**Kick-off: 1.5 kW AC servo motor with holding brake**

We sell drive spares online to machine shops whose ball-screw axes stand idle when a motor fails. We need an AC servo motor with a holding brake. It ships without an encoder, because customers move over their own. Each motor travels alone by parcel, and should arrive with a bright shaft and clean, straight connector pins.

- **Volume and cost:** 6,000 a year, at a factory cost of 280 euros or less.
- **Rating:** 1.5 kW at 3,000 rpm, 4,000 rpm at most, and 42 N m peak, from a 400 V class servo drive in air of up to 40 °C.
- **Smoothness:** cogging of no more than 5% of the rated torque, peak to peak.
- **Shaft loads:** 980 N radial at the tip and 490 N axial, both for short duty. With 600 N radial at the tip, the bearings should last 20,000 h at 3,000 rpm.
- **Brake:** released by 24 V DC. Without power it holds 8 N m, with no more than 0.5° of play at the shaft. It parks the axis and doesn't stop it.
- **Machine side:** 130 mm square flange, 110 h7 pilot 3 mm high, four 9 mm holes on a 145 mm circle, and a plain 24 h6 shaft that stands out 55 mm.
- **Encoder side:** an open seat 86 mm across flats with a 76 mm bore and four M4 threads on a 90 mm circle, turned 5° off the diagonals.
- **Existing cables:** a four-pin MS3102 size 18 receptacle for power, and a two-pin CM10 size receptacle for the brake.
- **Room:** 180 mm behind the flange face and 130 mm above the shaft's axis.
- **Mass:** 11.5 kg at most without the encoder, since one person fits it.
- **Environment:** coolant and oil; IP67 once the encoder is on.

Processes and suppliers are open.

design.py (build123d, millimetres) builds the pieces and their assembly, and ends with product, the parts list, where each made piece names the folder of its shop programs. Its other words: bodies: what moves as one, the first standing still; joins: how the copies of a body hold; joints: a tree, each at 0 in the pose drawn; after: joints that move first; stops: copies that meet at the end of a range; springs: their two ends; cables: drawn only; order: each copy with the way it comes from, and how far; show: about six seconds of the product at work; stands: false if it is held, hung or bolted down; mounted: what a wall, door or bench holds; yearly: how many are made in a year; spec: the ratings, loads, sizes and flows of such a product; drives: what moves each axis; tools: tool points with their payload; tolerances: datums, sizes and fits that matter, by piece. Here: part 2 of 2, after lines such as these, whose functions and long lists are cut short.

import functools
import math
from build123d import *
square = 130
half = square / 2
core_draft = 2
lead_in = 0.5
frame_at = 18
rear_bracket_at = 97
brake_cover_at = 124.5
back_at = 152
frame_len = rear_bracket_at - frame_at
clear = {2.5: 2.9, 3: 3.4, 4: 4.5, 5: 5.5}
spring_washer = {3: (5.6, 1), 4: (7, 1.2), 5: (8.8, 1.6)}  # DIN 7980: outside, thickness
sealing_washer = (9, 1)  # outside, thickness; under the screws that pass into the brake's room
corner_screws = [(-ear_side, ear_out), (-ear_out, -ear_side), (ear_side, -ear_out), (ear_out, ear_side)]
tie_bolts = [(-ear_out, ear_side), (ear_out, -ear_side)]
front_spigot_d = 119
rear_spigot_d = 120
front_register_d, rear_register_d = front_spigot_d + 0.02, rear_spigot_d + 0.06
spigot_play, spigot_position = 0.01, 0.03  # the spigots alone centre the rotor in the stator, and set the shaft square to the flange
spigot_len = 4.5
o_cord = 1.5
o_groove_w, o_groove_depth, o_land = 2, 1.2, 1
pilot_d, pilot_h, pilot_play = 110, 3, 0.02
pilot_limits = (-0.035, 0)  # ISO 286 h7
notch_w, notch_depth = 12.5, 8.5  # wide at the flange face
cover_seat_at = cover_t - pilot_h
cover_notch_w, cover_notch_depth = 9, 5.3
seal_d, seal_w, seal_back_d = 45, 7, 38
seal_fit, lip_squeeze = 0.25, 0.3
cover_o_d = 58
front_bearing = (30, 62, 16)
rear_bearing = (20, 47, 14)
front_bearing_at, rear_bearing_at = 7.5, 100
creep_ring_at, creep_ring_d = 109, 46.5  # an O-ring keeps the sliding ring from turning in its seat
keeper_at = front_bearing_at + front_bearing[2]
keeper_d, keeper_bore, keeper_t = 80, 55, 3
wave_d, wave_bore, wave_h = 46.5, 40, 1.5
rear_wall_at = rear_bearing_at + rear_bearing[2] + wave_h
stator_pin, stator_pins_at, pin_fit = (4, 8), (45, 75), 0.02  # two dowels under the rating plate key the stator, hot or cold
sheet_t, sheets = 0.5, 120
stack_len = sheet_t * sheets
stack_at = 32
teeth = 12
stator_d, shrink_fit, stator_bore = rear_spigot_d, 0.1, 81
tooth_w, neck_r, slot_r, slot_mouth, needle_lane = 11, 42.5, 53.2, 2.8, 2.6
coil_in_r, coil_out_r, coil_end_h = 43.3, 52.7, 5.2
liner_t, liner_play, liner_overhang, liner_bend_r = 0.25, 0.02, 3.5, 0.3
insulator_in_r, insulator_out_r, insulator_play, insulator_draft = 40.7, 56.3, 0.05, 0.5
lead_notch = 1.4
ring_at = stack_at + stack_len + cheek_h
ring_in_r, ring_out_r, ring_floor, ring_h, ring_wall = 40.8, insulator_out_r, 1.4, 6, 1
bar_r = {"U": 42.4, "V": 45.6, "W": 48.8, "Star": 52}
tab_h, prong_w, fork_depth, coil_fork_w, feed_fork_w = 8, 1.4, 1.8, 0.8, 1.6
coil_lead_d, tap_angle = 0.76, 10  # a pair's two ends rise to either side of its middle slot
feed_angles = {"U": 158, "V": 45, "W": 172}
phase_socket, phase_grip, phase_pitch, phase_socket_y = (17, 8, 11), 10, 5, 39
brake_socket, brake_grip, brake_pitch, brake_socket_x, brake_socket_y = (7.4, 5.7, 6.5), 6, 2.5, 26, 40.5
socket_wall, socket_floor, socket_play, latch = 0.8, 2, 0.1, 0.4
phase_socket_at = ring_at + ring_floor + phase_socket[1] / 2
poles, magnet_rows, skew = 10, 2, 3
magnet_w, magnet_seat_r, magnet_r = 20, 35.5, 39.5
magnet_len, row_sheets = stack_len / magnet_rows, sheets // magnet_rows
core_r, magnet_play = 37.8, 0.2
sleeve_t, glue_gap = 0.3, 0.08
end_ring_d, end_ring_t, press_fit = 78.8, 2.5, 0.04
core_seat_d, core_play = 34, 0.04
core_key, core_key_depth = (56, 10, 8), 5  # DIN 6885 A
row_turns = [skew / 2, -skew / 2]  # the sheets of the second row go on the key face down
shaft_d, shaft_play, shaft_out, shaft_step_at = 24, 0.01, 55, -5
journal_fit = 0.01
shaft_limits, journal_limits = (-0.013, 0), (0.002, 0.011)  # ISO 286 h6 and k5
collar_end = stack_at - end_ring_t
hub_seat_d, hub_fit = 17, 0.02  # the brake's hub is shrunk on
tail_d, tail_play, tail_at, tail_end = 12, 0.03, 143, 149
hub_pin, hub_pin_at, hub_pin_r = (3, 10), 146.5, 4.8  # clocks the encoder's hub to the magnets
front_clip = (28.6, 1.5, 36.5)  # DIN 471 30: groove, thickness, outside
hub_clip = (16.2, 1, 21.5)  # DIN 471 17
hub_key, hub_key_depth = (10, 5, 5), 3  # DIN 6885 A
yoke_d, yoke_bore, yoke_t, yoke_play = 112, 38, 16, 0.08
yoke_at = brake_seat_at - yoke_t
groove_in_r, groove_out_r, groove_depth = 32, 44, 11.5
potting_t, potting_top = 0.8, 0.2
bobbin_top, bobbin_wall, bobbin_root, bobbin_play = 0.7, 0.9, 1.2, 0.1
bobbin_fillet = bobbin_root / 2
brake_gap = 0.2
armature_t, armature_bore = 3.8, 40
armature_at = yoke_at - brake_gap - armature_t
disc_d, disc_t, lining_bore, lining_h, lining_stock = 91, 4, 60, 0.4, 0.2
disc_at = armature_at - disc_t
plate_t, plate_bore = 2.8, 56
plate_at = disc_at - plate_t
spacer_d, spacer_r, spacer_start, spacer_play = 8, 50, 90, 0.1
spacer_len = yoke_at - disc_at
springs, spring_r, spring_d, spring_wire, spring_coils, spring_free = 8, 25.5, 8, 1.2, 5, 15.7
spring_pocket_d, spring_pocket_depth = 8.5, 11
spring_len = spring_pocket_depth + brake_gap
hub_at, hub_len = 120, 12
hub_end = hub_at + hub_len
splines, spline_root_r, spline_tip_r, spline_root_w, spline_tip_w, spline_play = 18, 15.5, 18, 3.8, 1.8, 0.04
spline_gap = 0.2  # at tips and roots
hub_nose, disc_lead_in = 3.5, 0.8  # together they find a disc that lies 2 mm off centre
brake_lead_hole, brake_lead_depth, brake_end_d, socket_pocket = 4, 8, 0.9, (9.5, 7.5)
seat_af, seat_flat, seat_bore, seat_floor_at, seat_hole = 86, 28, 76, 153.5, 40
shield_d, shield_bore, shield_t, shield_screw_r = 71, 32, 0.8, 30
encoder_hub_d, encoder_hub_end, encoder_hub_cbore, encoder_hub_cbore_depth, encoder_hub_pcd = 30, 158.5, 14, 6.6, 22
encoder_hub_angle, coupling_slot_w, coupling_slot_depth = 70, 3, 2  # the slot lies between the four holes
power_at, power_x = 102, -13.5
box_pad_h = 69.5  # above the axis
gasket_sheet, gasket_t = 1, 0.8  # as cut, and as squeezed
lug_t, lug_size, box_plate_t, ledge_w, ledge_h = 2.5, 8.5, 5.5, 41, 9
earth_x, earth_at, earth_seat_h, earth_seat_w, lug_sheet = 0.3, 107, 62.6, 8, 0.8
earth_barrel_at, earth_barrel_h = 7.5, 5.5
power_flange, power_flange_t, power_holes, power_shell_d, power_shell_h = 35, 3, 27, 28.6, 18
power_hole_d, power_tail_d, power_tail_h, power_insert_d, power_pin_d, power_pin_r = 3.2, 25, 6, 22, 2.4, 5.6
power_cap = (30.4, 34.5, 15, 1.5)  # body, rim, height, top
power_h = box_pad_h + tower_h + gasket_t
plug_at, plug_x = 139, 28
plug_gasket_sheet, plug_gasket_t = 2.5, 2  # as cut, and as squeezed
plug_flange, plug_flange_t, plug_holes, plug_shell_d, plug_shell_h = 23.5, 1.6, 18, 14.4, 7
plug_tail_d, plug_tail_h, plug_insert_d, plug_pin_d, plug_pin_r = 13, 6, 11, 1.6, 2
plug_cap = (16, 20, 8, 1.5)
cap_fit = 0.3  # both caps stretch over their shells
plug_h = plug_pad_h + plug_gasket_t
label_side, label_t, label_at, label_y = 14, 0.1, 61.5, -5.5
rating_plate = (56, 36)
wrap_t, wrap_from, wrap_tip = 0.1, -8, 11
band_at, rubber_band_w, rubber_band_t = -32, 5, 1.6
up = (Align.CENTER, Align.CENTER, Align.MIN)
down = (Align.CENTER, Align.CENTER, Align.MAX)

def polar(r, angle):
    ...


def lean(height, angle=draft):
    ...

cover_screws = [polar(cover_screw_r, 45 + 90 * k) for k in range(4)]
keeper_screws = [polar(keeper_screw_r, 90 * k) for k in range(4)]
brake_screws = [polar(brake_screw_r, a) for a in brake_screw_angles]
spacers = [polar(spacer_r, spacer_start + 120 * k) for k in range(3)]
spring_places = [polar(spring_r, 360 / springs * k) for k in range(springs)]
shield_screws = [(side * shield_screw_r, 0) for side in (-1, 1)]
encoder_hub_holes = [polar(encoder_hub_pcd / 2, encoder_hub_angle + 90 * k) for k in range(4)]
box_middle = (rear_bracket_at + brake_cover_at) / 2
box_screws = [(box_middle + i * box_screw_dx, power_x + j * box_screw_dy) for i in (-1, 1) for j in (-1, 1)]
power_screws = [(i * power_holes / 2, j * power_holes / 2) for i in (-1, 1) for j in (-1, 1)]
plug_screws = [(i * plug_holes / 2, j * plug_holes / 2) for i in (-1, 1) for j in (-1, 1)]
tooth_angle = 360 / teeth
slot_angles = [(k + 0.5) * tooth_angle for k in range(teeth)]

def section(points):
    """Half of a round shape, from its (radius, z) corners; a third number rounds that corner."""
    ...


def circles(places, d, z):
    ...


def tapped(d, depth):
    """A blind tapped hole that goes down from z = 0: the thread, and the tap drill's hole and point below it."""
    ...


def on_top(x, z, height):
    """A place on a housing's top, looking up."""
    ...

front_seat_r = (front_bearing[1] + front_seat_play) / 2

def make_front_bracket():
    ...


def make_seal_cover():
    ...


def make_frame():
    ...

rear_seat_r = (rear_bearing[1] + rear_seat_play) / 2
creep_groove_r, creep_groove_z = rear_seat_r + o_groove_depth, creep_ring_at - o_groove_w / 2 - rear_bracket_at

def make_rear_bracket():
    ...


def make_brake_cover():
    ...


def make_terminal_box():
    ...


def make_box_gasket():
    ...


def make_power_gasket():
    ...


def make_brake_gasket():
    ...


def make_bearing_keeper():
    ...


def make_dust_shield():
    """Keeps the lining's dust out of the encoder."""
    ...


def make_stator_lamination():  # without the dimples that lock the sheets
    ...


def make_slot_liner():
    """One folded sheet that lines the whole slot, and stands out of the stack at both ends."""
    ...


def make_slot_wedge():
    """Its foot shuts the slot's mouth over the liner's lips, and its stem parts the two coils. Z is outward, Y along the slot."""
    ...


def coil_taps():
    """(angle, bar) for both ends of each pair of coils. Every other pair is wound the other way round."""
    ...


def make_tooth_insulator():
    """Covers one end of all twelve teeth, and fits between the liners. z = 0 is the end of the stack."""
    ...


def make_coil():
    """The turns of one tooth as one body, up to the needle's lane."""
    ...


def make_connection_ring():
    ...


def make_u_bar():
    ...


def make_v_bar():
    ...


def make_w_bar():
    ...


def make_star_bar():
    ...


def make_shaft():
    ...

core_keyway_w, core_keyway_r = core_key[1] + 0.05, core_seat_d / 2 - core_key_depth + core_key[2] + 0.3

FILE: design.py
def make_rotor_lamination():  # without the dimples that lock the sheets
    # It fits inside the stator's bore, but has a die and a strip of its own, since the press gives one piece a stroke
    with BuildPart() as part:
        with BuildSketch():
            Circle(core_r)
            with PolarLocations(magnet_seat_r, poles, row_turns[0]):
                Rectangle(5, magnet_w + magnet_play, align=(Align.MIN, Align.CENTER), mode=Mode.SUBTRACT)
            Circle((core_seat_d + core_play) / 2, mode=Mode.SUBTRACT)
            Rectangle(core_keyway_w, core_keyway_r, align=(Align.CENTER, Align.MIN), mode=Mode.SUBTRACT)
        extrude(amount=sheet_t)
    return part.part


def ring(outside, inside, height):
    with BuildPart() as part:
        with BuildSketch():
            Circle(outside / 2)
            Circle(inside / 2, mode=Mode.SUBTRACT)
        extrude(amount=height)
    return part.part


def make_rotor_end_ring():
    return ring(end_ring_d, core_seat_d - press_fit, end_ring_t)


sleeve_r, sleeve_len = magnet_r + glue_gap, stack_len + 2 * end_ring_t


def make_magnet_sleeve():
    return ring(2 * (sleeve_r + sleeve_t), 2 * sleeve_r, sleeve_len)


def make_magnet():
    with BuildPart() as part:
        with BuildSketch():
            Circle(magnet_r)
            with Locations((magnet_seat_r, 0)):
                Rectangle(10, magnet_w, align=(Align.MIN, Align.CENTER), mode=Mode.INTERSECT)
        extrude(amount=magnet_len)
    return part.part


encoder_hub_len = encoder_hub_end - tail_at
encoder_hub_bore_depth = tail_end - tail_at + lead_in
encoder_hub_tap_depth = 6


def make_encoder_hub():
    r, bore, cbore, floor, c = encoder_hub_d / 2, tail_d / 2, encoder_hub_cbore / 2, encoder_hub_len - encoder_hub_cbore_depth, lead_in
    with BuildPart() as part:
        revolve(section([(bore + c, 0), (r - c, 0), (r, c), (r, encoder_hub_len - c), (r - c, encoder_hub_len), (cbore + c, encoder_hub_len), (cbore, encoder_hub_len - c), (cbore, floor),
                         (clear[5] / 2, floor), (clear[5] / 2, encoder_hub_bore_depth), (bore, encoder_hub_bore_depth), (bore, c)]), Axis.Z)
        with Locations(*[(x, y, encoder_hub_len) for x, y in encoder_hub_holes]):
            add(tapped(3, encoder_hub_tap_depth), mode=Mode.SUBTRACT)
        with BuildSketch(Plane.XY.offset(encoder_hub_len)):
            Rectangle(2 * encoder_hub_d, coupling_slot_w, rotation=encoder_hub_angle - 45)
        extrude(amount=-coupling_slot_depth, mode=Mode.SUBTRACT)
        with Locations(on_top(0, hub_pin_at - tail_at, r)):
            Hole((hub_pin[0] - pin_fit) / 2, r - bore / 2)
    return part.part


# ---------------------------------------------------------------- brake

yoke_r = (yoke_d - yoke_play) / 2
yoke_body_r, yoke_step = yoke_d / 2 - lead_in, 9  # ahead of its pilot
yoke_tap_depths = {4: 7, 5: 9}
socket_seat = on_top(brake_socket_x, plug_at - yoke_at, brake_socket_y)


def make_brake_magnet_body():
    c = lead_in
    with BuildPart() as part:
        revolve(section([(yoke_bore / 2, 0), (groove_in_r, 0), (groove_in_r, groove_depth), (groove_out_r, groove_depth), (groove_out_r, 0), (yoke_body_r - c, 0), (yoke_body_r, c),
                         (yoke_body_r, yoke_step), (yoke_r, yoke_step + c), (yoke_r, yoke_t - c), (yoke_r - c, yoke_t), (yoke_bore / 2, yoke_t)]), Axis.Z)
        extrude(circles(spring_places, spring_pocket_d, 0), spring_pocket_depth, mode=Mode.SUBTRACT)
        with Locations(*[Location((x, y, 0), (180, 0, 0)) for x, y in spacers]):
            add(tapped(4, yoke_tap_depths[4]), mode=Mode.SUBTRACT)
        with Locations(*[(x, y, yoke_t) for x, y in brake_screws]):
            add(tapped(5, yoke_tap_depths[5]), mode=Mode.SUBTRACT)
        # The socket lies sunk in the rim, under the cover's well, and shuts the coil's lead hole against the resin
        with BuildSketch(socket_seat):
            RectangleRounded(*socket_pocket, 2)
        extrude(amount=yoke_t, mode=Mode.SUBTRACT)
        with Locations(socket_seat):
            Hole(brake_lead_hole / 2, brake_lead_depth)
    return part.part


bobbin_in_r, bobbin_out_r = groove_in_r + bobbin_play, groove_out_r - potting_t
barrel_r = bobbin_in_r + bobbin_root
bobbin_round = bobbin_fillet + bobbin_root
winding_room = [(barrel_r, bobbin_top + bobbin_root, bobbin_fillet), (bobbin_out_r, bobbin_top + bobbin_wall), (bobbin_out_r, groove_depth - bobbin_wall),
                (barrel_r, groove_depth - bobbin_root, bobbin_fillet)]


def make_brake_bobbin():
    """z = 0 is the plane of the pole faces."""
    with BuildPart() as part:
        revolve(section([(bobbin_in_r, bobbin_top, bobbin_round), (bobbin_out_r, bobbin_top), (bobbin_out_r, groove_depth),
                         (bobbin_in_r + lean(groove_depth, insulator_draft), groove_depth, bobbin_round)]), Axis.Z)
        revolve(section(winding_room), Axis.Z, mode=Mode.SUBTRACT)
    return part.part


def make_brake_coil():
    with BuildPart() as part:
        revolve(section(winding_room), Axis.Z)
    return part.part


def make_brake_potting():
    """It covers the coil and the bobbin's gate, and beds the coil's two sleeved ends in their hole. What runs in behind the bobbin is left out."""
    with BuildPart() as part:
        with Locations(socket_seat):
            Cylinder(brake_lead_hole / 2, brake_lead_depth, align=down)
        Cylinder(groove_out_r - potting_t / 2, groove_depth, align=up, mode=Mode.SUBTRACT)
        revolve(section([(groove_in_r, potting_top), (groove_out_r, potting_top), (groove_out_r, groove_depth), (bobbin_out_r, groove_depth), (bobbin_out_r, bobbin_top),
                         (groove_in_r, bobbin_top)]), Axis.Z)
        with Locations(socket_seat):
            with GridLocations(brake_pitch, 0, 2, 1):
                Hole(brake_end_d / 2, brake_lead_depth)
    return part.part


def make_brake_spring():
    """A coil spring, drawn as a tube of its fitted length."""
    return ring(spring_d, spring_d - 2 * spring_wire, spring_len)


armature_d = 2 * yoke_body_r


def make_brake_armature():
    with BuildPart() as part:
        with BuildSketch():
            Circle(armature_d / 2)
            Circle(armature_bore / 2, mode=Mode.SUBTRACT)
        extrude(amount=armature_t)
        with Locations(*spacers):  # reamed: they carry the armature's half of the torque
            Hole(spacer_d / 2)
    return part.part


def make_brake_plate():
    with BuildPart() as part:
        with BuildSketch():
            Circle(armature_d / 2)
            Circle(plate_bore / 2, mode=Mode.SUBTRACT)
            with Locations(*spacers):
                Circle(clear[4] / 2, mode=Mode.SUBTRACT)
        extrude(amount=plate_t)
    return part.part


spacer_bore = 4.2


def make_brake_spacer():
    return ring(spacer_d - spacer_play, spacer_bore, spacer_len)


def spline_corners(play=0, gap=0):
    """The outline of the hub's serration, or with play on each flank and a gap at tips and roots, that of the hole which slides on it."""
    wider = play - gap * (spline_root_w - spline_tip_w) / 2 / (spline_tip_r - spline_root_r)
    tooth = [(spline_root_r + gap, -spline_root_w / 2 - wider), (spline_tip_r + gap, -spline_tip_w / 2 - wider)]
    tooth += [(x, -y) for x, y in tooth[::-1]]
    return [polar(math.hypot(x, y), math.degrees(math.atan2(y, x)) + 360 / splines * k) for k in range(splines) for x, y in tooth]


disc_land = lining_h + spline_gap + disc_lead_in


def friction_disc_blank():
    """As pressed, with a lead-in on each side of the bore, and stock on both linings: the brake's gap depends on their distance."""
    bore, r, low, high = spline_root_r, disc_d / 2, -lining_stock, disc_t + lining_stock
    mouth = bore + spline_gap + disc_lead_in
    with BuildPart() as part:
        revolve(section([(bore, disc_land), (mouth, lining_h), (lining_bore / 2 - 1, lining_h), (lining_bore / 2, low), (r, low), (r - lean(disc_t, core_draft), high),
                         (lining_bore / 2, high), (lining_bore / 2 - 1, disc_t - lining_h), (mouth, disc_t - lining_h), (bore + 0.05, disc_t - disc_land)]), Axis.Z)
    return part.part


def make_friction_disc():
    with BuildPart() as part:
        add(friction_disc_blank())
        Cylinder(disc_d, disc_t, align=up, mode=Mode.INTERSECT)
        with BuildSketch():
            Polygon(*spline_corners(spline_play, spline_gap), align=None)
        extrude(amount=disc_t, mode=Mode.SUBTRACT)
    return part.part


hub_keyway_w, hub_keyway_r = hub_key[1] + 0.02, hub_seat_d / 2 - hub_key_depth + hub_key[2] + 0.3
hub_nose_cut = [(spline_tip_r - hub_nose, hub_len), (spline_tip_r + 1, hub_len - hub_nose - 1)]


def make_brake_hub():
    with BuildPart() as part:
        with BuildSketch():
            Polygon(*spline_corners(), align=None)
            Circle(hub_seat_d / 2, mode=Mode.SUBTRACT)
            Rectangle(hub_keyway_w, hub_keyway_r, align=(Align.CENTER, Align.MIN), mode=Mode.SUBTRACT)
        extrude(amount=hub_len)
        revolve(section([*hub_nose_cut, (spline_tip_r + 1, hub_len)]), Axis.Z, mode=Mode.SUBTRACT)  # leads the disc on
    return part.part


# ---------------------------------------------------------------- bought parts

def cap_screw(d, length):
    """ISO 4762"""
    head, key = {3: (5.5, 2.5), 4: (7, 3), 5: (8.5, 4)}[d]
    with BuildPart() as part:
        revolve(section([(0, -length), (0.38 * d, -length), (d / 2, 0.12 * d - length), (d / 2, 0), (head / 2, 0), (head / 2, 0.9 * d), (0.45 * head, d), (0, d)]), Axis.Z)
        with BuildSketch(Plane.XY.offset(d)):
            RegularPolygon(key / 2, 6, major_radius=False)
        extrude(amount=-0.55 * d, mode=Mode.SUBTRACT)
    return part.part


def domed_screw(d, length, head, height, rim):
    with BuildPart() as part:
        with BuildSketch(Plane.XZ):
            with BuildLine():
                Polyline((0.28 * head, height), (0, height), (0, -length), (0.38 * d, -length), (d / 2, 0.12 * d - length), (d / 2, 0), (head / 2, 0), (head / 2, rim))
                RadiusArc((head / 2, rim), (0.28 * head, height), -head / 2)
            make_face()
        revolve(axis=Axis.Z)
    return part.part


def pan_screw(d, length):
    """ISO 7045"""
    head, height = {2.5: (5, 2.1), 3: (5.6, 2.4), 4: (8, 3.1)}[d]
    with BuildPart() as part:
        add(domed_screw(d, length, head, height, 0.45 * height))
        with BuildSketch(Plane.XY.offset(height)):
            Rectangle(head / 2, d / 5)
            Rectangle(d / 5, head / 2)
        extrude(amount=-height / 2, mode=Mode.SUBTRACT)
    return part.part


def button_screw(length):
    """ISO 7380 M4"""
    with BuildPart() as part:
        add(domed_screw(4, length, 7.6, 2.2, 0.35))
        with BuildSketch(Plane.XY.offset(2.2)):
            RegularPolygon(2.5 / 2, 6, major_radius=False)
        extrude(amount=-1.3, mode=Mode.SUBTRACT)
    return part.part


def washer(d):
    return ring(spring_washer[d][0], d + 0.1, spring_washer[d][1])


def bearing_inner(bore, outside, width):
    r, race, middle = bore / 2, bore / 2 + 4.3, width / 2
    with BuildPart() as part:
        revolve(section([(r, 0), (race, 0), (race, middle - 2), (race - 1, middle - 1), (race - 1, middle + 1), (race, middle + 2), (race, width), (r, width)]), Axis.Z)
    return part.part


def bearing_outer(bore, outside, width):
    """The outer ring, with the balls and both seals as one body."""
    r, inner, rim, middle = outside / 2, bore / 2 + 4.35, outside / 2 - 3.5, width / 2
    with BuildPart() as part:
        revolve(section([(inner, 0.5), (rim, 0.5), (rim, 0), (r - 0.5, 0), (r, 0.5), (r, width - 0.5), (r - 0.5, width), (rim, width), (rim, width - 0.5), (inner, width - 0.5),
                         (inner, middle + 2), (inner - 1, middle + 1), (inner - 1, middle - 1), (inner, middle - 2)]), Axis.Z)
    return part.part


def o_ring(bore):
    with BuildPart() as part:
        Torus((bore + o_cord) / 2, o_cord / 2)
    return part.part


def make_shaft_seal():
    """Its back is at z = 0. It is fitted with its open side and main lip toward the machine's oil."""
    r, lip = (seal_d + seal_fit) / 2, front_bearing[0] / 2 - lip_squeeze
    with BuildPart() as part:
        revolve(section([(r - 0.5, 0), (r, 0.5), (r, seal_w - 0.5), (r - 0.5, seal_w), (r - 2, seal_w), (r - 2, 1.8), (lip + 2.6, 1.8), (lip + 2.6, seal_w - 1.2), (lip + 1, seal_w - 1.2),
                         (lip, seal_w - 2.5), (lip + 1, 2), (lip + 0.3, 0.8), (lip + 1.5, 0.8), (lip + 2.3, 0)]), Axis.Z)
    return part.part


def circlip(groove, thickness, outside):
    with BuildPart() as part:
        with BuildSketch():
            Circle(outside / 2)
            Circle(groove / 2, mode=Mode.SUBTRACT)
            Rectangle(2, outside, align=(Align.CENTER, Align.MAX), mode=Mode.SUBTRACT)
            with Locations(*[polar((groove + outside) / 4, 270 + side * 14) for side in (-1, 1)]):
                Circle(0.8, mode=Mode.SUBTRACT)
        extrude(amount=thickness)
    return part.part


def parallel_key(length, width, height):
    with BuildPart() as part:
        with BuildSketch():
            SlotOverall(length, width)
        extrude(amount=height)
    return part.part


def dowel(d, length):
    """ISO 2338"""
    r, c = d / 2, d / 10
    with BuildPart() as part:
        revolve(section([(0, 0), (r - c, 0), (r, c), (r, length - c), (r - c, length), (0, length)]), Axis.Z)
    return part.part


def plug_outline(length, width, play=0):
    """Two cut corners let the plug in one way only."""
    with BuildSketch(Plane.XY.offset(socket_floor)) as sketch:
        Rectangle(length - 2 * socket_wall - play, width - 2 * socket_wall - play)
        chamfer(sketch.vertices().group_by(Axis.Y)[0], 1)
    return sketch.sketch


def socket_housing(length, width, height):
    """Z is up from its foot. Its contacts are left undrawn."""
    with BuildPart() as part:
        Box(length, width, height, align=up)
        extrude(plug_outline(length, width), height, mode=Mode.SUBTRACT)
        with Locations((0, width / 2, height - 1.5)):  # window for the plug's latch
            Box(length / 3 + socket_play, width, 2, align=down, mode=Mode.SUBTRACT)
    return part.part


def plug_housing(length, width, height, grip):
    """As it sits in its socket, with the same origin."""
    side, catch = (width - socket_play) / 2 - socket_wall, height - 1.5 - socket_play
    with BuildPart() as part:
        extrude(plug_outline(length, width, socket_play), height + grip - socket_floor)
        with BuildSketch(Plane.YZ):
            Polygon((side, catch), (side, catch - 1.5), (side + latch, catch), align=None)
        extrude(amount=length / 6, both=True)
    return part.part


def receptacle_shell(flange, flange_t, holes, hole_d, shell_d, shell_h, tail_d, tail_h, insert_d):
    """Z is up from the flange's underside."""
    top = flange_t + shell_h
    with BuildPart() as part:
        with BuildSketch():
            RectangleRounded(flange, flange, (flange - holes) / 2 - 0.5)
            with GridLocations(holes, holes, 2, 2):
                Circle(hole_d / 2, mode=Mode.SUBTRACT)
        extrude(amount=flange_t)
        revolve(section([(0, -tail_h), (tail_d / 2, -tail_h), (tail_d / 2, flange_t), (shell_d / 2 - 0.6, flange_t), (shell_d / 2 - 0.6, flange_t + shell_h / 8), (shell_d / 2, flange_t + shell_h / 6),
                         (shell_d / 2, top - 0.6), (shell_d / 2 - 0.6, top), (0, top)]), Axis.Z)
        Hole(insert_d / 2)
        with Locations((0, insert_d / 2 + 0.3, top)):  # the key that lets the plug in one way only
            Box(insert_d / 10, 2, shell_h / 2, align=down)
    return part.part


def receptacle_insert(d, tail_h, flange_t, pins, pin_d):
    with BuildPart() as part:
        with BuildSketch(Plane.XY.offset(-tail_h)):
            Circle(d / 2)
            with Locations(*pins):
                Circle(pin_d / 2, mode=Mode.SUBTRACT)
        extrude(amount=tail_h + flange_t)
    return part.part


solder_cup = 3


def receptacle_pin(d, tail_h, top):
    with BuildPart() as part:
        with Locations((0, 0, -tail_h - solder_cup)):
            Cylinder(d / 2, tail_h + solder_cup + top, align=up)
        fillet(part.edges().sort_by(Axis.Z)[-1], d / 3)
    return part.part


power_pins = [polar(power_pin_r, 45 - 90 * k) for k in range(4)]  # insert 18-10: A to D run clockwise from the shell's key, seen from its mouth
plug_pins = [(side * plug_pin_r, 0) for side in (-1, 1)]


def shipping_cap(shell_d, d, rim_d, height, top_t):
    """Z is up from the receptacle's mouth."""
    bore = (shell_d - cap_fit) / 2
    with BuildPart() as part:
        revolve(section([(0, 0), (bore, 0), (bore, top_t - height), (d / 2, top_t - height), (d / 2, -0.8), (rim_d / 2, top_t / 2), (rim_d / 2, top_t), (0, top_t)]), Axis.Z)
    return part.part


def make_earth_lug():
    with BuildPart() as part:
        with BuildSketch():
            Circle(3.5)
            Rectangle(earth_barrel_at, 3.4, align=(Align.MIN, Align.CENTER))
            Circle(4.3 / 2, mode=Mode.SUBTRACT)
        extrude(amount=lug_sheet)
        with Locations((earth_barrel_at, 0, 0)):
            Cylinder(1.8, earth_barrel_h, align=up)
            Hole(1)
    return part.part


def make_warning_label():
    with BuildPart() as part:
        with BuildSketch() as sketch:
            RegularPolygon(label_side / math.sqrt(3), 3, rotation=90)
            fillet(sketch.vertices(), 0.4)
        extrude(amount=label_t)
    return part.part


def make_rating_plate():
    with BuildPart() as part:
        with BuildSketch():
            RectangleRounded(*rating_plate, 2)
        extrude(amount=label_t)
    return part.part


def make_shaft_wrap():
    """Film round the shaft's end, gathered to a point; without its creases."""
    r, end = shaft_d / 2, -shaft_out
    with BuildPart() as part:
        revolve(section([(r, wrap_from), (r, end), (0, end - wrap_tip + 2 * wrap_t), (0, end - wrap_tip), (r + wrap_t, end - wrap_t), (r + wrap_t, wrap_from)]), Axis.Z)
    return part.part


def make_rubber_band():
    bore = shaft_d + 2 * wrap_t
    with BuildPart() as part:
        with BuildSketch():
            Circle(bore / 2 + rubber_band_t)
        extrude(amount=rubber_band_w / 4, both=True)
        with BuildSketch(Plane.XY.offset(rubber_band_w / 2 - 0.5).rotated((5, 0, 0))):
            Circle(bore / 2 + rubber_band_t - 0.2)
        extrude(amount=rubber_band_w / 4, both=True)
        Hole(bore / 2)
    return part.part


# ---------------------------------------------------------------- assembly

def station(at, x=0, y=0, turn=0):
    """On the shaft's line or beside it, with Z to the rear."""
    return Location(Plane.YZ.offset(at)) * Pos(x, y + half, 0) * Rot(0, 0, turn)


def forward(at, x=0, y=0, turn=0):
    """The same, with Z to the front."""
    return station(at, x, y, turn) * Rot(180, 0, 0)


def above(at, x, height):
    return Location((at, x, half + height))


if __name__ == "__main__":
    stator_lamination, rotor_lamination = make_stator_lamination(), make_rotor_lamination()
    insulator, liner, wedge, coil = make_tooth_insulator(), make_slot_liner(), make_slot_wedge(), make_coil()
    magnet, end_ring, frame_dowel = make_magnet(), make_rotor_end_ring(), dowel(*stator_pin)
    spring, spacer, plate_screw, joint_o_ring = make_brake_spring(), make_brake_spacer(), button_screw(16), o_ring(rear_spigot_d - 2 * o_cord)
    (washer_m3, m3_t), (washer_m4, m4_t), (washer_m5, m5_t) = ((washer(d), spring_washer[d][1]) for d in (3, 4, 5))
    keeper_screw, bonded_seal = button_screw(10), ring(sealing_washer[0], 5.1, sealing_washer[1])
    frame_screw, tie_bolt, rear_screw, brake_screw, cover_screw = cap_screw(5, 20), cap_screw(5, 120), cap_screw(5, 70), cap_screw(5, 12), cap_screw(4, 10)
    box_screw, power_screw, plug_screw, shield_screw = cap_screw(3, 8), cap_screw(3, 10), pan_screw(2.5, 8), pan_screw(3, 5)
    power_pin = receptacle_pin(power_pin_d, power_tail_h, power_flange_t + power_shell_h - 4)
    plug_pin = receptacle_pin(plug_pin_d, plug_tail_h, plug_flange_t + plug_shell_h - 1.5)
    power, plug = above(power_at, power_x, power_h), above(plug_at, plug_x, plug_h)
    phase_joint, brake_joint = above(phase_socket_at, power_x, phase_socket_y) * Rot(0, 0, -90), above(plug_at, brake_socket_x, brake_socket_y)
    o_middle, bar_at, stack_middle = o_land + o_groove_w / 2, ring_at + ring_floor, stack_at + stack_len / 2
    wedge_foot = Location(Plane.YZ.offset(neck_r + liner_play + liner_t))

    assembly = Compound(children=[
        station(frame_at) * make_frame(),  # Frame-1
        station(0) * make_front_bracket(),  # Front bracket-1
        station(-pilot_h) * make_seal_cover(),  # Seal cover-1
        station(rear_bracket_at) * make_rear_bracket(),  # Rear bracket-1
        station(brake_cover_at) * make_brake_cover(),  # Brake cover-1
        above(power_at, power_x, box_pad_h) * make_terminal_box(),  # Terminal box-1
        *[station(stack_at + k * sheet_t) * stator_lamination for k in range(sheets)],  # Stator lamination
        *[Location((at, half, half), (90, 0, 0)) * frame_dowel for at in stator_pins_at],  # Stator pin
        *[station(stack_at - liner_overhang, turn=angle) * liner for angle in slot_angles],  # Slot liner
        *[end * insulator for end in (forward(stack_at), station(stack_at + stack_len))],  # Tooth insulator
        *[station(stack_middle, turn=k * tooth_angle) * coil for k in range(teeth)],  # Coil
        *[station(stack_middle, turn=angle) * wedge_foot * wedge for angle in slot_angles],  # Slot wedge
        station(ring_at) * make_connection_ring(),  # Connection ring-1
        station(bar_at) * make_u_bar(),  # U bar-1
        station(bar_at) * make_v_bar(),  # V bar-1
        station(bar_at) * make_w_bar(),  # W bar-1
        station(bar_at) * make_star_bar(),  # Star bar-1
        phase_joint * socket_housing(*phase_socket),  # Phase socket-1
        phase_joint * plug_housing(*phase_socket, phase_grip),  # Phase plug-1
        station(0) * make_shaft(),  # Shaft-1
        *[station(at) * end_ring for at in (collar_end, stack_at + stack_len)],  # Rotor end ring
        above(stack_middle, 0, core_seat_d / 2 - core_key_depth) * parallel_key(*core_key),  # Core key-1
        *[station(stack_at + k * sheet_t) * rotor_lamination for k in range(row_sheets)],  # Rotor lamination
        *[forward(stack_middle + (k + 1) * sheet_t, turn=180) * rotor_lamination for k in range(row_sheets)],  # Rotor lamination
        *[station(stack_at + row * magnet_len, turn=turn + 360 / poles * k) * magnet for row, turn in enumerate(row_turns) for k in range(poles)],  # Magnet
        station(collar_end) * make_magnet_sleeve(),  # Magnet sleeve-1
        station(front_bearing_at) * bearing_inner(*front_bearing),  # Front bearing inner-1
        station(front_bearing_at) * bearing_outer(*front_bearing),  # Front bearing outer-1
        station(rear_bearing_at) * bearing_inner(*rear_bearing),  # Rear bearing inner-1
        station(rear_bearing_at) * bearing_outer(*rear_bearing),  # Rear bearing outer-1
        station(keeper_at) * make_bearing_keeper(),  # Bearing keeper-1
        forward(front_bearing_at) * circlip(*front_clip),  # Bearing circlip-1
        station(rear_wall_at - wave_h) * ring(wave_d, wave_bore, wave_h),  # Wave washer-1
        station(creep_ring_at) * o_ring(creep_ring_d),  # Bearing O-ring-1
        forward(seal_w - pilot_h) * make_shaft_seal(),  # Shaft seal-1
        station(cover_seat_at - o_groove_depth / 2) * o_ring(cover_o_d),  # Cover O-ring-1
        station(frame_at + o_middle) * o_ring(front_spigot_d - 2 * o_cord),  # Front O-ring-1
        *[station(at - o_middle) * joint_o_ring for at in (rear_bracket_at, brake_cover_at)],  # Rear O-ring
        above(hub_at + hub_len / 2, 0, hub_seat_d / 2 - hub_key_depth) * parallel_key(*hub_key),  # Key-1
        station(hub_at) * make_brake_hub(),  # Brake hub-1
        station(hub_end) * circlip(*hub_clip),  # Hub circlip-1
        station(disc_at) * make_friction_disc(),  # Friction disc-1
        station(yoke_at) * make_brake_magnet_body(),  # Brake magnet body-1
        station(yoke_at) * make_brake_bobbin(),  # Brake bobbin-1
        station(yoke_at) * make_brake_coil(),  # Brake coil-1
        brake_joint * socket_housing(*brake_socket),  # Brake socket-1
        brake_joint * plug_housing(*brake_socket, brake_grip),  # Brake plug-1
        station(yoke_at) * make_brake_potting(),  # Brake potting-1
        *[station(yoke_at - brake_gap, x, y) * spring for x, y in spring_places],  # Brake spring
        station(armature_at) * make_brake_armature(),  # Brake armature-1
        *[station(disc_at, x, y) * spacer for x, y in spacers],  # Brake spacer
        station(plate_at) * make_brake_plate(),  # Brake plate-1
        *[forward(plate_at, x, y) * plate_screw for x, y in spacers],  # Plate screw
        station(seat_floor_at) * make_dust_shield(),  # Dust shield-1
        *[station(seat_floor_at + shield_t, x, y) * shield_screw for x, y in shield_screws],  # Shield screw
        station(tail_at) * make_encoder_hub(),  # Encoder hub-1
        above(hub_pin_at, 0, hub_pin_r) * dowel(*hub_pin),  # Hub pin-1
        station(encoder_hub_end - encoder_hub_cbore_depth + m5_t) * cap_screw(5, 12),  # Hub screw-1
        *[forward(cover_notch_depth - pilot_h - m4_t, x, y) * cover_screw for x, y in cover_screws],  # Cover screw
        *[forward(cover_notch_depth - pilot_h, x, y) * washer_m4 for x, y in cover_screws],  # Washer M4
        *[station(keeper_at + keeper_t, x, y) * keeper_screw for x, y in keeper_screws],  # Keeper screw
        *[forward(notch_depth - m5_t, x, y) * frame_screw for x, y in corner_screws],  # Frame screw
        *[station(brake_cover_at + m5_t, x, y) * tie_bolt for x, y in tie_bolts],  # Tie bolt
        *[station(back_at + m5_t, x, y) * rear_screw for x, y in corner_screws],  # Rear screw
        *[station(back_at + sealing_washer[1], x, y) * brake_screw for x, y in brake_screws],  # Brake screw
        *[forward(notch_depth, x, y) * washer_m5 for x, y in corner_screws],  # Washer M5
        *[station(brake_cover_at, x, y) * washer_m5 for x, y in tie_bolts],  # Washer M5
        *[station(back_at, x, y) * washer_m5 for x, y in corner_screws],  # Washer M5
        station(encoder_hub_end - encoder_hub_cbore_depth) * washer_m5,  # Washer M5-11
        *[station(back_at, x, y) * bonded_seal for x, y in brake_screws],  # Sealing washer
        above(earth_at, earth_x, earth_seat_h) * make_earth_lug(),  # Earth lug-1
        above(earth_at, earth_x, earth_seat_h + lug_sheet) * washer_m4,  # Washer M4-5
        above(earth_at, earth_x, earth_seat_h + lug_sheet + m4_t) * pan_screw(4, 8),  # Earth screw-1
        above(box_middle, power_x, box_pad_h - (gasket_t + gasket_sheet) / 2) * make_box_gasket(),  # Box gasket-1
        *[above(at, x, box_pad_h + lug_t + m3_t) * box_screw for at, x in box_screws],  # Box screw
        *[above(at, x, box_pad_h + lug_t) * washer_m3 for at, x in box_screws],  # Washer M3
        power * Pos(0, 0, -(gasket_t + gasket_sheet) / 2) * make_power_gasket(),  # Power gasket-1
        power * receptacle_shell(power_flange, power_flange_t, power_holes, power_hole_d, power_shell_d, power_shell_h, power_tail_d, power_tail_h, power_insert_d),  # Power receptacle-1
        power * receptacle_insert(power_insert_d, power_tail_h, power_flange_t, power_pins, power_pin_d),  # Power insert-1
        *[power * Pos(x, y, 0) * power_pin for x, y in power_pins],  # Power pin
        *[power * Pos(x, y, power_flange_t + m3_t) * power_screw for x, y in power_screws],  # Power screw
        *[power * Pos(x, y, power_flange_t) * washer_m3 for x, y in power_screws],  # Washer M3
        power * Pos(0, 0, power_flange_t + power_shell_h) * shipping_cap(power_shell_d, *power_cap),  # Power cap-1
        plug * Pos(0, 0, -(plug_gasket_t + plug_gasket_sheet) / 2) * make_brake_gasket(),  # Brake gasket-1
        plug * receptacle_shell(plug_flange, plug_flange_t, plug_holes, clear[2.5], plug_shell_d, plug_shell_h, plug_tail_d, plug_tail_h, plug_insert_d),  # Brake receptacle-1
        plug * receptacle_insert(plug_insert_d, plug_tail_h, plug_flange_t, plug_pins, plug_pin_d),  # Brake insert-1

        *[plug * Pos(x, y, 0) * plug_pin for x, y in plug_pins],  # Brake pin
        *[plug * Pos(x, y, plug_flange_t) * plug_screw for x, y in plug_screws],  # Receptacle screw
        plug * Pos(0, 0, plug_flange_t + plug_shell_h) * shipping_cap(plug_shell_d, *plug_cap),  # Brake cap-1
        Location((label_at, -half, half + label_y), (90, 0, 0)) * make_warning_label(),  # Warning label-1
        Location((frame_at + frame_len / 2, half, half), (-90, 0, 0)) * make_rating_plate(),  # Rating plate-1
        station(0) * make_shaft_wrap(),  # Shaft wrap-1
        station(band_at) * make_rubber_band(),  # Rubber band-1
    ])


def copies(name, count, first=1):
    return [f"{name}-{k}" for k in range(first, first + count)]


def made(name, material, finish, **more):
    return {name: {"folder": name.lower().replace(" ", "_"), "material": material, "finish": finish, **more}}


def bought(name, what, finish, **more):
    return {name: {"bought": what, "finish": finish, **more}}


black = "#1c1c1e paint"
power_unit = "flanged receptacle CE05-2A18-10P (MS3102 size 18), 4 pins, 23 A 500 V, earth pin bonded to the shell"
plug_unit = "flanged receptacle CM10-R2P, 2 pins, 10 A 200 V"
pieces = {
    **made("Frame", "aluminium 6063-T6", black),
    **made("Front bracket", "aluminium A356", "aluminium"),
    **made("Seal cover", "aluminium A380", "grey aluminium"),
    **made("Rear bracket", "aluminium A380", black),
    **made("Brake cover", "aluminium A380", black),
    **made("Terminal box", "aluminium A380", black),
    **made("Stator lamination", "electrical steel M400-50A", "steel"),
    **made("Slot liner", "PET", "white plastic"),  # class F: the film is faced with aramid paper
    **made("Slot wedge", "PBT-GF30 V0", "white plastic"),
    **made("Tooth insulator", "PBT-GF30 V0", "white plastic"),
    **made("Connection ring", "PBT-GF30 V0", "white plastic"),
    **made("U bar", "copper", "copper"),
    **made("V bar", "copper", "copper"),
    **made("W bar", "copper", "copper"),
    **made("Star bar", "copper", "copper"),
    **made("Shaft", "steel C45", "steel"),
    **made("Rotor end ring", "stainless steel 304", "stainless steel"),
    **made("Rotor lamination", "electrical steel M400-50A", "steel"),
    **made("Magnet sleeve", "stainless steel 304", "stainless steel"),
    **made("Bearing keeper", "mild steel S235", "zinc steel"),
    **made("Brake hub", "sintered steel", "steel"),
    **made("Friction disc", "bakelite", "#4a3b2c plastic"),  # an asbestos-free, resin-bonded brake lining, ordered to a static friction of 0.35 and 0.28 at least
    **made("Brake magnet body", "mild steel S235", "zinc steel"),
    **made("Brake bobbin", "PBT-GF30 V0", "white plastic"),
    **made("Brake spring", "spring steel", "steel"),
    **made("Brake armature", "mild steel S235", "zinc steel"),
    **made("Brake spacer", "free-cutting steel 11SMnPb30", "zinc steel"),
    **made("Brake plate", "mild steel S235", "zinc steel"),
    **made("Dust shield", "steel DC01", "blackened steel"),
    **made("Encoder hub", "free-cutting steel 11SMnPb30", "blackened steel"),
    **made("Box gasket", "rubber NBR", "black rubber"),
    **made("Power gasket", "rubber NBR", "black rubber"),
    **made("Brake gasket", "rubber NBR", "black rubber"),
    **bought("Coil", "enamelled copper winding wire 0.71 mm, class F, 75 turns", "copper", material="copper", grams=48),
    **bought("Brake coil", "enamelled copper winding wire 0.335 mm, 635 turns: 24 V 19 W", "copper", material="copper", grams=120),
    **bought("Brake potting", "epoxy potting resin", "black plastic", material="epoxy", grams=5),
    **bought("Magnet", "NdFeB N38UH arc magnet 30 x 20 x 4, nickel plated", "nickel", material="NdFeB", grams=16),  # bears the peak current when as hot as the class F winding
    **bought("Front bearing inner", "deep-groove ball bearing 6206-2RS, 30 x 62 x 16", "steel", material="bearing steel 100Cr6", grams=55),
    **bought("Front bearing outer", "deep-groove ball bearing 6206-2RS, 30 x 62 x 16", "steel", material="bearing steel 100Cr6", grams=145),
    **bought("Rear bearing inner", "BEARING 6204", "steel"),
    **bought("Rear bearing outer", "BEARING 6204", "steel"),
    **bought("Bearing circlip", "circlip DIN 471 30 x 1.5", "blackened steel", material="spring steel", grams=3.3, flexible=True),
    **bought("Hub circlip", "circlip DIN 471 17 x 1", "blackened steel", material="spring steel", grams=0.8, flexible=True),
    **bought("Wave washer", "wave spring washer for a 47 mm bearing, 150 N at 1.5 mm", "blackened steel", material="spring steel", grams=2),  # 3 high when free; drawn as a flat ring
    **bought("Shaft seal", "rotary lip seal 30 x 45 x 7 NBR", "black rubber", material="rubber NBR", grams=9),
    **bought("Cover O-ring", f"ORING {cover_o_d}x{o_cord}", "black rubber"),
    **bought("Front O-ring", f"ORING {front_spigot_d - 2 * o_cord:g}x{o_cord}", "black rubber"),
    **bought("Rear O-ring", f"ORING {rear_spigot_d - 2 * o_cord:g}x{o_cord}", "black rubber"),
    **bought("Bearing O-ring", f"ORING {creep_ring_d}x{o_cord}", "black rubber"),
    **bought("Stator pin", "ISO2338 4x8", "steel"),
    **bought("Hub pin", "ISO2338 3x10", "steel"),
    **bought("Core key", "parallel key DIN 6885 A 10 x 8 x 56", "steel", material="steel C45", grams=34),
    **bought("Key", "parallel key DIN 6885 A 5 x 5 x 10", "steel", material="steel C45", grams=1.8),
    **bought("Plate screw", "ISO7380 M4x16", "zinc steel"),
    **bought("Shield screw", "ISO7045 M3x5", "blackened steel"),
    **bought("Hub screw", "ISO4762 M5x12", "blackened steel"),
    **bought("Cover screw", "ISO4762 M4x10", "zinc steel"),
    **bought("Keeper screw", "ISO7380 M4x10", "zinc steel"),
    **bought("Frame screw", "ISO4762 M5x20", "zinc steel"),
    **bought("Tie bolt", "ISO4762 M5x120", "zinc steel"),
    **bought("Rear screw", "ISO4762 M5x70", "zinc steel"),
    **bought("Brake screw", "ISO4762 M5x12", "zinc steel"),
    **bought("Box screw", "ISO4762 M3x8", "zinc steel"),
    **bought("Power screw", "ISO4762 M3x10", "zinc steel"),
    **bought("Receptacle screw", "ISO7045 M2.5x8", "zinc steel"),
    **bought("Earth screw", "ISO7045 M4x8", "zinc steel"),
    **bought("Washer M5", "spring washer DIN 7980 5, captive on its screw", "zinc steel", material="spring steel", grams=0.5),
    **bought("Washer M4", "spring washer DIN 7980 4, captive on its screw", "zinc steel", material="spring steel", grams=0.2),
    **bought("Sealing washer", "bonded sealing washer M5, steel with an NBR lip, captive on its screw", "zinc steel", material="steel", grams=0.3),
    **bought("Washer M3", "spring washer DIN 7980 3, captive on its screw", "zinc steel", material="spring steel", grams=0.1),
    **bought("Earth lug", "crimp ring terminal M4, 1.25 mm2, bent up at a right angle", "tin", material="copper", grams=0.6),
    **bought("Phase socket", "keyed motor socket, 3 poles at 5 mm, 600 V, 23 A and 40 A peak, 130 C", "black plastic", material="PBT-GF30 V0", grams=2),
    **bought("Phase plug", "keyed, latching motor plug, 3 poles at 5 mm, 600 V, 23 A and 40 A peak, 130 C", "white plastic", material="PBT-GF30 V0", grams=3),
    **bought("Brake socket", "keyed socket, 2 poles at 2.5 mm, 250 V 3 A, 130 C", "black plastic", material="PBT-GF30 V0", grams=0.3),
    **bought("Brake plug", "keyed, latching plug, 2 poles at 2.5 mm, 250 V 3 A, 130 C", "white plastic", material="PBT-GF30 V0", grams=0.3),
    **bought("Power receptacle", power_unit, black, material="aluminium", grams=20),
    **bought("Power insert", power_unit, "black plastic", material="PBT-GF30", grams=5),
    **bought("Power pin", power_unit, "silver", material="brass", grams=1),
    **bought("Brake receptacle", plug_unit, "nickel", material="zinc", grams=10),
    **bought("Brake insert", plug_unit, "black plastic", material="PBT-GF30", grams=1),
    **bought("Brake pin", plug_unit, "gold", material="brass", grams=0.3),
    **bought("Power cap", "protective cap for shell size 18", "#e0302a plastic", material="LDPE", grams=2.4, flexible=True),
    **bought("Brake cap", "protective cap for a 14 mm shell", "#e0302a plastic", material="LDPE", grams=0.7, flexible=True),
    **bought("Warning label", "self-adhesive hot-surface label, triangle", "#e6cf1a plastic", material="PET", grams=0.02),
    **bought("Rating plate", "self-adhesive rating plate, metallised foil", "aluminium", material="PET", grams=0.3),
    **bought("Shaft wrap", "rust-inhibiting packing film 0.1 mm", "clear", material="LDPE", grams=0.4, flexible=True),
    **bought("Rubber band", "rubber band", "#b9782e rubber", material="rubber NR", grams=0.5),
}

# The friction disc turns with the rotor, and floats on its hub by half of the brake's gap
rotor = ["Shaft-1", *copies("Rotor end ring", 2), *copies("Rotor lamination", sheets), *copies("Magnet", poles * magnet_rows), "Magnet sleeve-1", "Front bearing inner-1",
         "Rear bearing inner-1", "Bearing circlip-1", "Core key-1", "Key-1", "Brake hub-1", "Hub circlip-1", "Friction disc-1", "Encoder hub-1", "Hub pin-1", "Hub screw-1",
         "Washer M5-11", "Shaft wrap-1", "Rubber band-1"]


# Joins
stator_sheets, rotor_sheets = copies("Stator lamination", sheets), copies("Rotor lamination", sheets)
locked_screws = [("Keeper screw", 4, "Front bracket-1"), ("Plate screw", 3, "Brake magnet body-1"), ("Brake screw", 3, "Brake magnet body-1"),
                 ("Shield screw", 2, "Brake cover-1"), ("Receptacle screw", 4, "Brake cover-1"), ("Hub screw", 1, "Shaft-1")]
joins = [
    # The frame is shrunk on warm over a retaining compound, which also seals the pins. Where heat eases the fit they carry the peak torque, with 350 N each,
    # and the frame's shoulder and the rear bracket's spigot shut the stack in
    *[[name, "Frame-1", "press"] for name in stator_sheets + copies("Stator pin", len(stator_pins_at))],
    # Impregnating varnish
    *[[coil, end, "glue"] for coil in copies("Coil", teeth) for end in copies("Tooth insulator", 2)],
    *[[liner, name, "glue"] for liner, coil, wedge in zip(*(copies(name, teeth) for name in ("Slot liner", "Coil", "Slot wedge"))) for name in (coil, wedge)],
    ["Tooth insulator-1", stator_sheets[0], "glue"],
    ["Tooth insulator-2", stator_sheets[-1], "glue"],
    *[["Connection ring-1", name, "glue"] for name in ["Tooth insulator-2", *[f"{bar} bar-1" for bar in bar_r]]],
    ["Phase socket-1", "Connection ring-1", "glue"],
    ["Phase plug-1", "Phase socket-1", "snap"],
    *[[f"Magnet-{row * poles + k + 1}", rotor_sheets[row * row_sheets + row_sheets // 2], "glue"] for row in range(magnet_rows) for k in range(poles)],
    *[[sheet, "Shaft-1", "glue"] for sheet in rotor_sheets],  # retaining compound takes up the play of bore and key
    *[[magnet, "Magnet sleeve-1", "glue"] for magnet in copies("Magnet", poles * magnet_rows)],
    *[[name, "Shaft-1", "press"] for name in [*copies("Rotor end ring", 2), "Front bearing inner-1", "Rear bearing inner-1", "Brake hub-1"]],
    ["Hub pin-1", "Encoder hub-1", "press"],
    *[[screw, part, "glue"] for name, count, part in locked_screws for screw in copies(name, count)],  # threadlocker
    ["Shaft seal-1", "Seal cover-1", "press"],
    ["Brake potting-1", "Brake magnet body-1", "glue"],
    ["Brake coil-1", "Brake potting-1", "glue"],
    ["Brake bobbin-1", "Brake potting-1", "glue"],
    ["Brake socket-1", "Brake magnet body-1", "glue"],
    ["Brake plug-1", "Brake socket-1", "snap"],
    # Inserts and pins are fixed in their receptacles as sold
    *[[f"{plug} insert-1", name, "press"] for plug, pins in (("Power", power_pins), ("Brake", plug_pins)) for name in [f"{plug} receptacle-1", *copies(f"{plug} pin", len(pins))]],
    ["Power cap-1", "Power receptacle-1", "press"],
    ["Brake cap-1", "Brake receptacle-1", "press"],
    ["Warning label-1", "Frame-1", "glue"],
    ["Rating plate-1", "Frame-1", "glue"],
    # The band is stretched over the film, and grips the shaft through it
    ["Rubber band-1", "Shaft wrap-1", "tie"],
    ["Rubber band-1", "Shaft-1", "tie"],
]

# Order of assembly
front, rear, top = [-1, 0, 0], [1, 0, 0], [0, 0, 1]


def put(names, way=None, travel=None):
    names = [names] if isinstance(names, str) else names
    return {"put": names, "from": way, "travel": travel} if way else {"put": names}


def group(name, *steps):
    return {"group": name, "steps": list(steps)}


order = [
    put("Frame-1"),
    put(copies("Stator pin", len(stator_pins_at)), [0, 1, 0], 15),
    group("wound stator",
          put(stator_sheets[0]),
          *[put(sheet, rear, 5) for sheet in stator_sheets[1:]],
          put(copies("Slot liner", teeth), rear, 70),
          put("Tooth insulator-1", front, 10),
          put("Tooth insulator-2", rear, 10),
          {"put": copies("Coil", teeth), "in_place": "wound"},
          put(copies("Slot wedge", teeth), rear, 85),
          put("Connection ring-1", rear, 10),
          put([f"{bar} bar-1" for bar in bar_r], rear, 10),  # the coils' ends are then laid in the forks and soldered
          put("Phase socket-1", rear, 10)),
    put("@wound stator", rear, 90),
    group("rotor",
          put("Shaft-1"),
          put("Rotor end ring-1", rear, 125),
          put("Core key-1", top, 15),
          *[step for row in range(magnet_rows)
            for step in (*[put(sheet, rear, 125) for sheet in copies("Rotor lamination", row_sheets, 1 + row * row_sheets)],
                         put(copies("Magnet", poles, 1 + row * poles), rear, 125))],
          put("Rotor end ring-2", rear, 65),
          put("Magnet sleeve-1", rear, 125),
          put(["Rear bearing inner-1", "Rear bearing outer-1"], rear, 55)),
    group("sealed cover", put("Seal cover-1"), put("Shaft seal-1", front, 15), put("Cover O-ring-1", rear, 10)),
    group("drive end",
          put("Front bracket-1"),
          put("Front O-ring-1", rear, 10),
          put(["Front bearing inner-1", "Front bearing outer-1"], rear, 25),
          put("Bearing keeper-1", rear, 10),
          put(copies("Keeper screw", 4), rear, 20),
          put("@rotor", rear, 90),  # pressed in, with the inner ring propped from the front
          put("Bearing circlip-1", front, 70),
          put("@sealed cover", front, 70),
          put(copies("Washer M4", 4), front, 15),
          put(copies("Cover screw", 4), front, 35)),
    put("@drive end", front, 140),
    put(copies("Washer M5", 4), front, 15),
    put(copies("Frame screw", 4), front, 35),
    group("rear end", put("Rear bracket-1"), put("Rear O-ring-1", front, 10), put("Wave washer-1", front, 30), put("Bearing O-ring-1", front, 25)),
    put("@rear end", rear, 65),
    put(copies("Washer M5", 2, 5), rear, 10),
    put(copies("Tie bolt", 2), rear, 125),
    {"put": ["Key-1"], "path": [[0, 0, 8], [35, 0, 0]]},
    put("Brake hub-1", rear, 35),
    put("Hub circlip-1", rear, 25),
    group("wound bobbin", put("Brake bobbin-1"), {"put": ["Brake coil-1"], "in_place": "wound"}),
    group("brake",
          put("Brake magnet body-1"),
          put("@wound bobbin", front, 20),
          put("Brake socket-1", top, 15),
          {"put": ["Brake potting-1"], "in_place": "poured"},
          put(copies("Brake spring", springs), front, 20),
          put(copies("Brake spacer", 3), front, 15),
          put("Brake armature-1", front, 15),
          put("Friction disc-1", front, 15),
          put("Brake plate-1", front, 10),
          put(copies("Plate screw", 3), front, 25)),
    group("brake end",
          put("Brake cover-1"),
          put("Rear O-ring-2", front, 10),
          put("@brake", front, 35),
          put(copies("Sealing washer", 3), rear, 15),
          put(copies("Brake screw", 3), rear, 25)),
    put("@brake end", rear, 40),  # with the coil powered through its socket and the shaft turning slowly, so that the hub's nose finds the disc
    put(copies("Washer M5", 4, 7), rear, 15),
    put(copies("Rear screw", 4), rear, 80),
    group("pinned hub", put("Encoder hub-1"), put("Hub pin-1", top, 15)),
    put("@pinned hub", rear, 25),
    put("Washer M5-11", rear, 15),
    put("Hub screw-1", rear, 25),
    put("Dust shield-1", rear, 15),
    put(copies("Shield screw", 2), rear, 20),
    group("wired box",  # the receptacle comes with its leads, plug and lug on, and these hang out of the box's underside
          put("Terminal box-1"),
          put("Power gasket-1", top, 10),
          put(["Power receptacle-1", "Power insert-1", *copies("Power pin", 4)], top, 20),
          put(copies("Washer M3", 4, 5), top, 25),
          put(copies("Power screw", 4), top, 30)),
    put("Box gasket-1", top, 10),
    put("Phase plug-1", top, 35),
    put("Earth lug-1", top, 10),
    put("Washer M4-5", top, 10),
    put("Earth screw-1", top, 15),
    put("@wired box", top, 15),
    put(copies("Washer M3", 4), top, 30),
    put(copies("Box screw", 4), top, 30),
    put("Brake gasket-1", top, 10),
    put("Brake plug-1", top, 35),
    put(["Brake receptacle-1", "Brake insert-1", *copies("Brake pin", 2)], top, 20),
    put(copies("Receptacle screw", 4), top, 20),
    put(["Power cap-1", "Brake cap-1"], top, 20),
    put("Warning label-1", [0, -1, 0], 10),
    put("Rating plate-1", [0, 1, 0], 10),
    {"put": ["Shaft wrap-1"], "in_place": "wound"},
    {"put": ["Rubber band-1"], "in_place": "tied"},
]


# Electrics. The drive with its fuses and overload trip, the stop circuit, and the brake's fused supply and surge absorber stand in a cabinet of their own.
#   Three phases from a servo drive of the 400 V class, 348 V at top speed, 3.5 A rated, 6.6 A at stall, 36 A peak: power pins 1 to 3 (A, B, C), three 1.25 mm2 leads,
#   phase plug and socket, three links to bars U, V and W, two pairs of coils in parallel on each bar, star bar.
#   Earth: power pin 4 (D), which is bonded to its shell, a 1.25 mm2 lead, and the lug on a bare seat of the rear bracket.
#   The terminal box stands on bare metal with its screws on bare seats; masked joint faces and the screws bond the other housings.
#   24 V DC, 0.8 A, from the drive's brake relay, which the stop circuit opens: brake pins 1 and 2, two 0.3 mm2 leads, brake plug and socket, brake coil.
#   The encoder is not fitted; it brings its own 5 V receptacle, and closes the rear.
#   The leads are soldered to the receptacles on the bench. Each lies in a turn of slack, so that box and receptacle lift off for plugging; the earth lead comes taut last.
def round_axis(at, r, angle):
    x, y = polar(r, angle)
    return [at, x, half + y]


def outward(angle):
    return [0, *polar(1, angle)]


def wire(d, finish, *points):
    return {"d": d, "finish": finish, "through": [["stator", list(place), list(way)] for place, way in points]}


def slack_lead(d, finish, start, end, r, way, side, heights):
    """Up from start, round a turn of radius r between two heights, and up to end, with bends of three diameters.
    way is the turn's sense, and side says on which side of its ends it lies."""
    (low, high), bend, steps = heights, 3 * d, 4
    reach, lead = math.hypot(r, bend), way * math.degrees(math.atan2(bend, r))
    dx, dy = end[0] - start[0], end[1] - start[1]
    bearing, spread = math.degrees(math.atan2(dy, dx)), side * math.degrees(math.acos(math.hypot(dx, dy) / 2 / reach))
    centre = Vector(start[:2]) + Vector(polar(reach, bearing + spread))
    first, sweep = bearing + spread + 180 + lead, way * (way * (180 - 2 * spread - 2 * lead) % 360)
    rise = (high - low) / math.radians(abs(sweep)) / r
    turn = [(centre + Vector(*polar(r, first + sweep * k / steps), half + low + (high - low) * k / steps), (*polar(1, first + sweep * k / steps + 90 * way), rise))
            for k in range(steps + 1)]
    return wire(d, finish, (start, top), ((*start[:2], half + low - bend), top), *turn, (end, top))


phase_lead_d, brake_lead_d = 2, 1.2
lead_colours = {"U": "red plastic", "V": "white plastic", "W": "black plastic"}
pole_x = {bar: power_x + k * phase_pitch for bar, k in zip("UWV", (-1, 0, 1))}
fork_at = ring_at + ring_floor + tab_h - fork_depth
coil_end_at = ring_at - lead_notch / 2
power_cups = [(power_at + x, power_x + y, half + power_h - power_tail_h - solder_cup) for x, y in power_pins]
plug_cups = [(plug_at + x, plug_x + y, half + plug_h - plug_tail_h - solder_cup) for x, y in plug_pins]


def phase_lead(bar, pin, *turn):
    start = (phase_socket_at, pole_x[bar], half + phase_socket_y + phase_socket[2] + phase_grip)
    return slack_lead(phase_lead_d, lead_colours[bar], start, power_cups[pin], *turn)


def phase_link(bar, lane_r):
    """From the socket's tail round the bearing's boss, ahead of the ribs, and out to its fork."""
    end = feed_angles[bar]
    way = 1 if end > 90 else -1
    start = math.degrees(math.atan2(phase_socket_y, pole_x[bar])) + 14 * way
    lane = [(round_axis(phase_socket_at, lane_r, angle), outward(angle + 90 * way)) for angle in (start, end - 12 * way)]
    return wire(phase_lead_d, lead_colours[bar], ((phase_socket_at, pole_x[bar], half + phase_socket_y), (0, 0, -1)), *lane,
                *[(round_axis(fork_at + feed_fork_w / 2, r, end), outward(end)) for r in (ring_in_r, bar_r[bar])])


def coil_lead(angle, bar):
    """Through the insulator's notch, round the ring's inner edge, and over the ribs to its fork."""
    inward, over = outward(angle + 180), fork_at + coil_lead_d / 2
    return wire(coil_lead_d, "copper", (round_axis(coil_end_at, coil_in_r + 1, angle), inward), (round_axis(coil_end_at, ring_in_r, angle), inward),
                (round_axis((coil_end_at + over) / 2, ring_in_r - 3, angle), rear), *[(round_axis(over, r, angle), outward(angle)) for r in (ring_in_r, bar_r[bar])])


def brake_lead(side, cup):
    start = (plug_at + side * brake_pitch / 2, brake_socket_x, half + brake_socket_y + brake_socket[2] + brake_grip)
    return slack_lead(brake_lead_d, "blue plastic", start, cup, 4.5, 1, side, (58, 59.5))


def brake_coil_end(side):
    at = plug_at + side * brake_pitch / 2
    return wire(brake_end_d, "white plastic", ((at, brake_socket_x, half + math.sqrt(bobbin_out_r ** 2 - brake_socket_x ** 2)), top), ((at, brake_socket_x, half + brake_socket_y), top))


cables = [
    phase_lead("U", 0, 6, -1, 1, (73, 73)),
    phase_lead("V", 1, 7.5, 1, -1, (73, 76)),
    phase_lead("W", 2, 7, 1, -1, (76, 76.5)),
    slack_lead(phase_lead_d, "green plastic", (earth_at + earth_barrel_at, earth_x, half + earth_seat_h + earth_barrel_h), power_cups[3], 10, -1, 1, (75, 74.5)),
    phase_link("U", 34.5),
    phase_link("W", 31.5),
    phase_link("V", 33),
    *[coil_lead(angle, bar) for angle, bar in coil_taps()],
    *[wire(coil_lead_d, "copper", *[(round_axis(coil_end_at, slot_r - 5, angle), outward(angle + 90)) for angle in (middle - 8, middle + 8)]) for middle in slot_angles[::2]],
    *[brake_lead(side, cup) for side, cup in zip((-1, 1), plug_cups)],
    *[brake_coil_end(side) for side in (-1, 1)],
]


def centring(d, fit, *lands):
    """A spigot, register or bearing seat that centres the rotor, with the z of each of its lands."""
    return [{"at": [0, 0, z], "d": d, "size": fit, "position": spigot_position} for z in lands]


def standard_face(d, off, limits, z):
    """A round face that is drawn so far off its nominal size d, with the standard's limits on d."""
    return [{"at": [0, 0, z], "d": d + off, "size": [round(limit - off, 3) for limit in limits]}]


spigot_lands = (o_land / 2, spigot_len - 2 * lead_in)
rear_seat_lands = (creep_groove_z - o_land, creep_groove_z + o_groove_w + o_land)
tolerances = {
    "Shaft": {"features": standard_face(shaft_d, -shaft_play, shaft_limits, -shaft_out / 2)
              + standard_face(front_bearing[0], journal_fit, journal_limits, front_bearing_at + front_bearing[2] / 2)
              + standard_face(rear_bearing[0], journal_fit, journal_limits, rear_bearing_at + rear_bearing[2] / 2)},
    "Front bracket": {"features": centring(front_register_d - spigot_play, "h6", *[frame_at + z for z in spigot_lands])
                      + centring(2 * front_seat_r, "H6", front_bearing_at + front_bearing[2] / 2)
                      + standard_face(pilot_d, -pilot_play, pilot_limits, -pilot_h / 2)},
    "Frame": {"features": centring(front_spigot_d, "H6", spigot_len / 2) + centring(stator_d, "H6", frame_len - spigot_len / 2)},
    "Rear bracket": {"features": centring(rear_register_d - spigot_play, "h6", *[-z for z in spigot_lands])
                     + centring(2 * rear_seat_r, "H6", *rear_seat_lands)},
}

product = {
    "name": "AC servo motor with holding brake, 1.5 kW, 130 mm flange",
    "yearly": 6000,
    "pieces": pieces,
    "bodies": {"stator": ["Frame-1"], "rotor": rotor, "armature": ["Brake armature-1"]},
    "joins": joins,
    "joints": [
        {"name": "brake", "type": "slide", "on": "stator", "moves": "armature", "at": [armature_at, 0, half], "axis": rear, "range": [0, brake_gap]},
        {"name": "shaft", "type": "hinge", "on": "stator", "moves": "rotor", "at": [0, 0, half], "axis": rear, "after": {"brake": brake_gap}},
    ],
    "stops": [
        {"joint": "brake", "at": 0, "between": ["Brake armature-1", "Friction disc-1"]},
        {"joint": "brake", "at": brake_gap, "between": ["Brake armature-1", "Brake magnet body-1"]},
    ],
    "springs": [{"copy": f"Brake spring-{k + 1}", "from": ["stator", [yoke_at + spring_pocket_depth, x, half + y]], "to": ["armature", [yoke_at - brake_gap, x, half + y]]}
                for k, (x, y) in enumerate(spring_places)],
    "drives": [{"joint": "shaft", "by": [stator_sheets[sheets // 2], "Magnet sleeve-1"], "rated": 4.8, "peak": 42, "speed": 24000, "brake": True}],
    "tools": [{"on": "Shaft-1", "at": [-shaft_out, 0, half], "payload_kg": 100}],
    "cables": cables,
    "tolerances": tolerances,
    "order": order,
    "show": [
        {"move": {"brake": brake_gap}, "seconds": 0.4},
        {"move": {"shaft": 1080}, "seconds": 2.4},
        {"move": {"shaft": 810}, "seconds": 1},
        {"move": {"shaft": 0}, "seconds": 2},
        {"move": {"brake": 0}, "seconds": 0.4},
    ],
    "stands": False,  # it works bolted to its machine by the flange
    "mounted": ["Front bracket-1"],
    "spec": {
        "size": [None, square, 179],
        "grams": 10000,
        "volts": 348,
        "watts": 1500,
        "mates": [["Front bracket-1", "PCD 145"]],
        "loads": [
            {"on": "Shaft-1", "newtons": 980, "way": [0, 0, -1], "at": [-shaft_out, 0, half]},
            {"on": "Shaft-1", "newtons": 490, "way": rear, "at": [-shaft_out, 0, half]},
            {"joint": "shaft", "newton_metres": 42},
        ],
    },
}
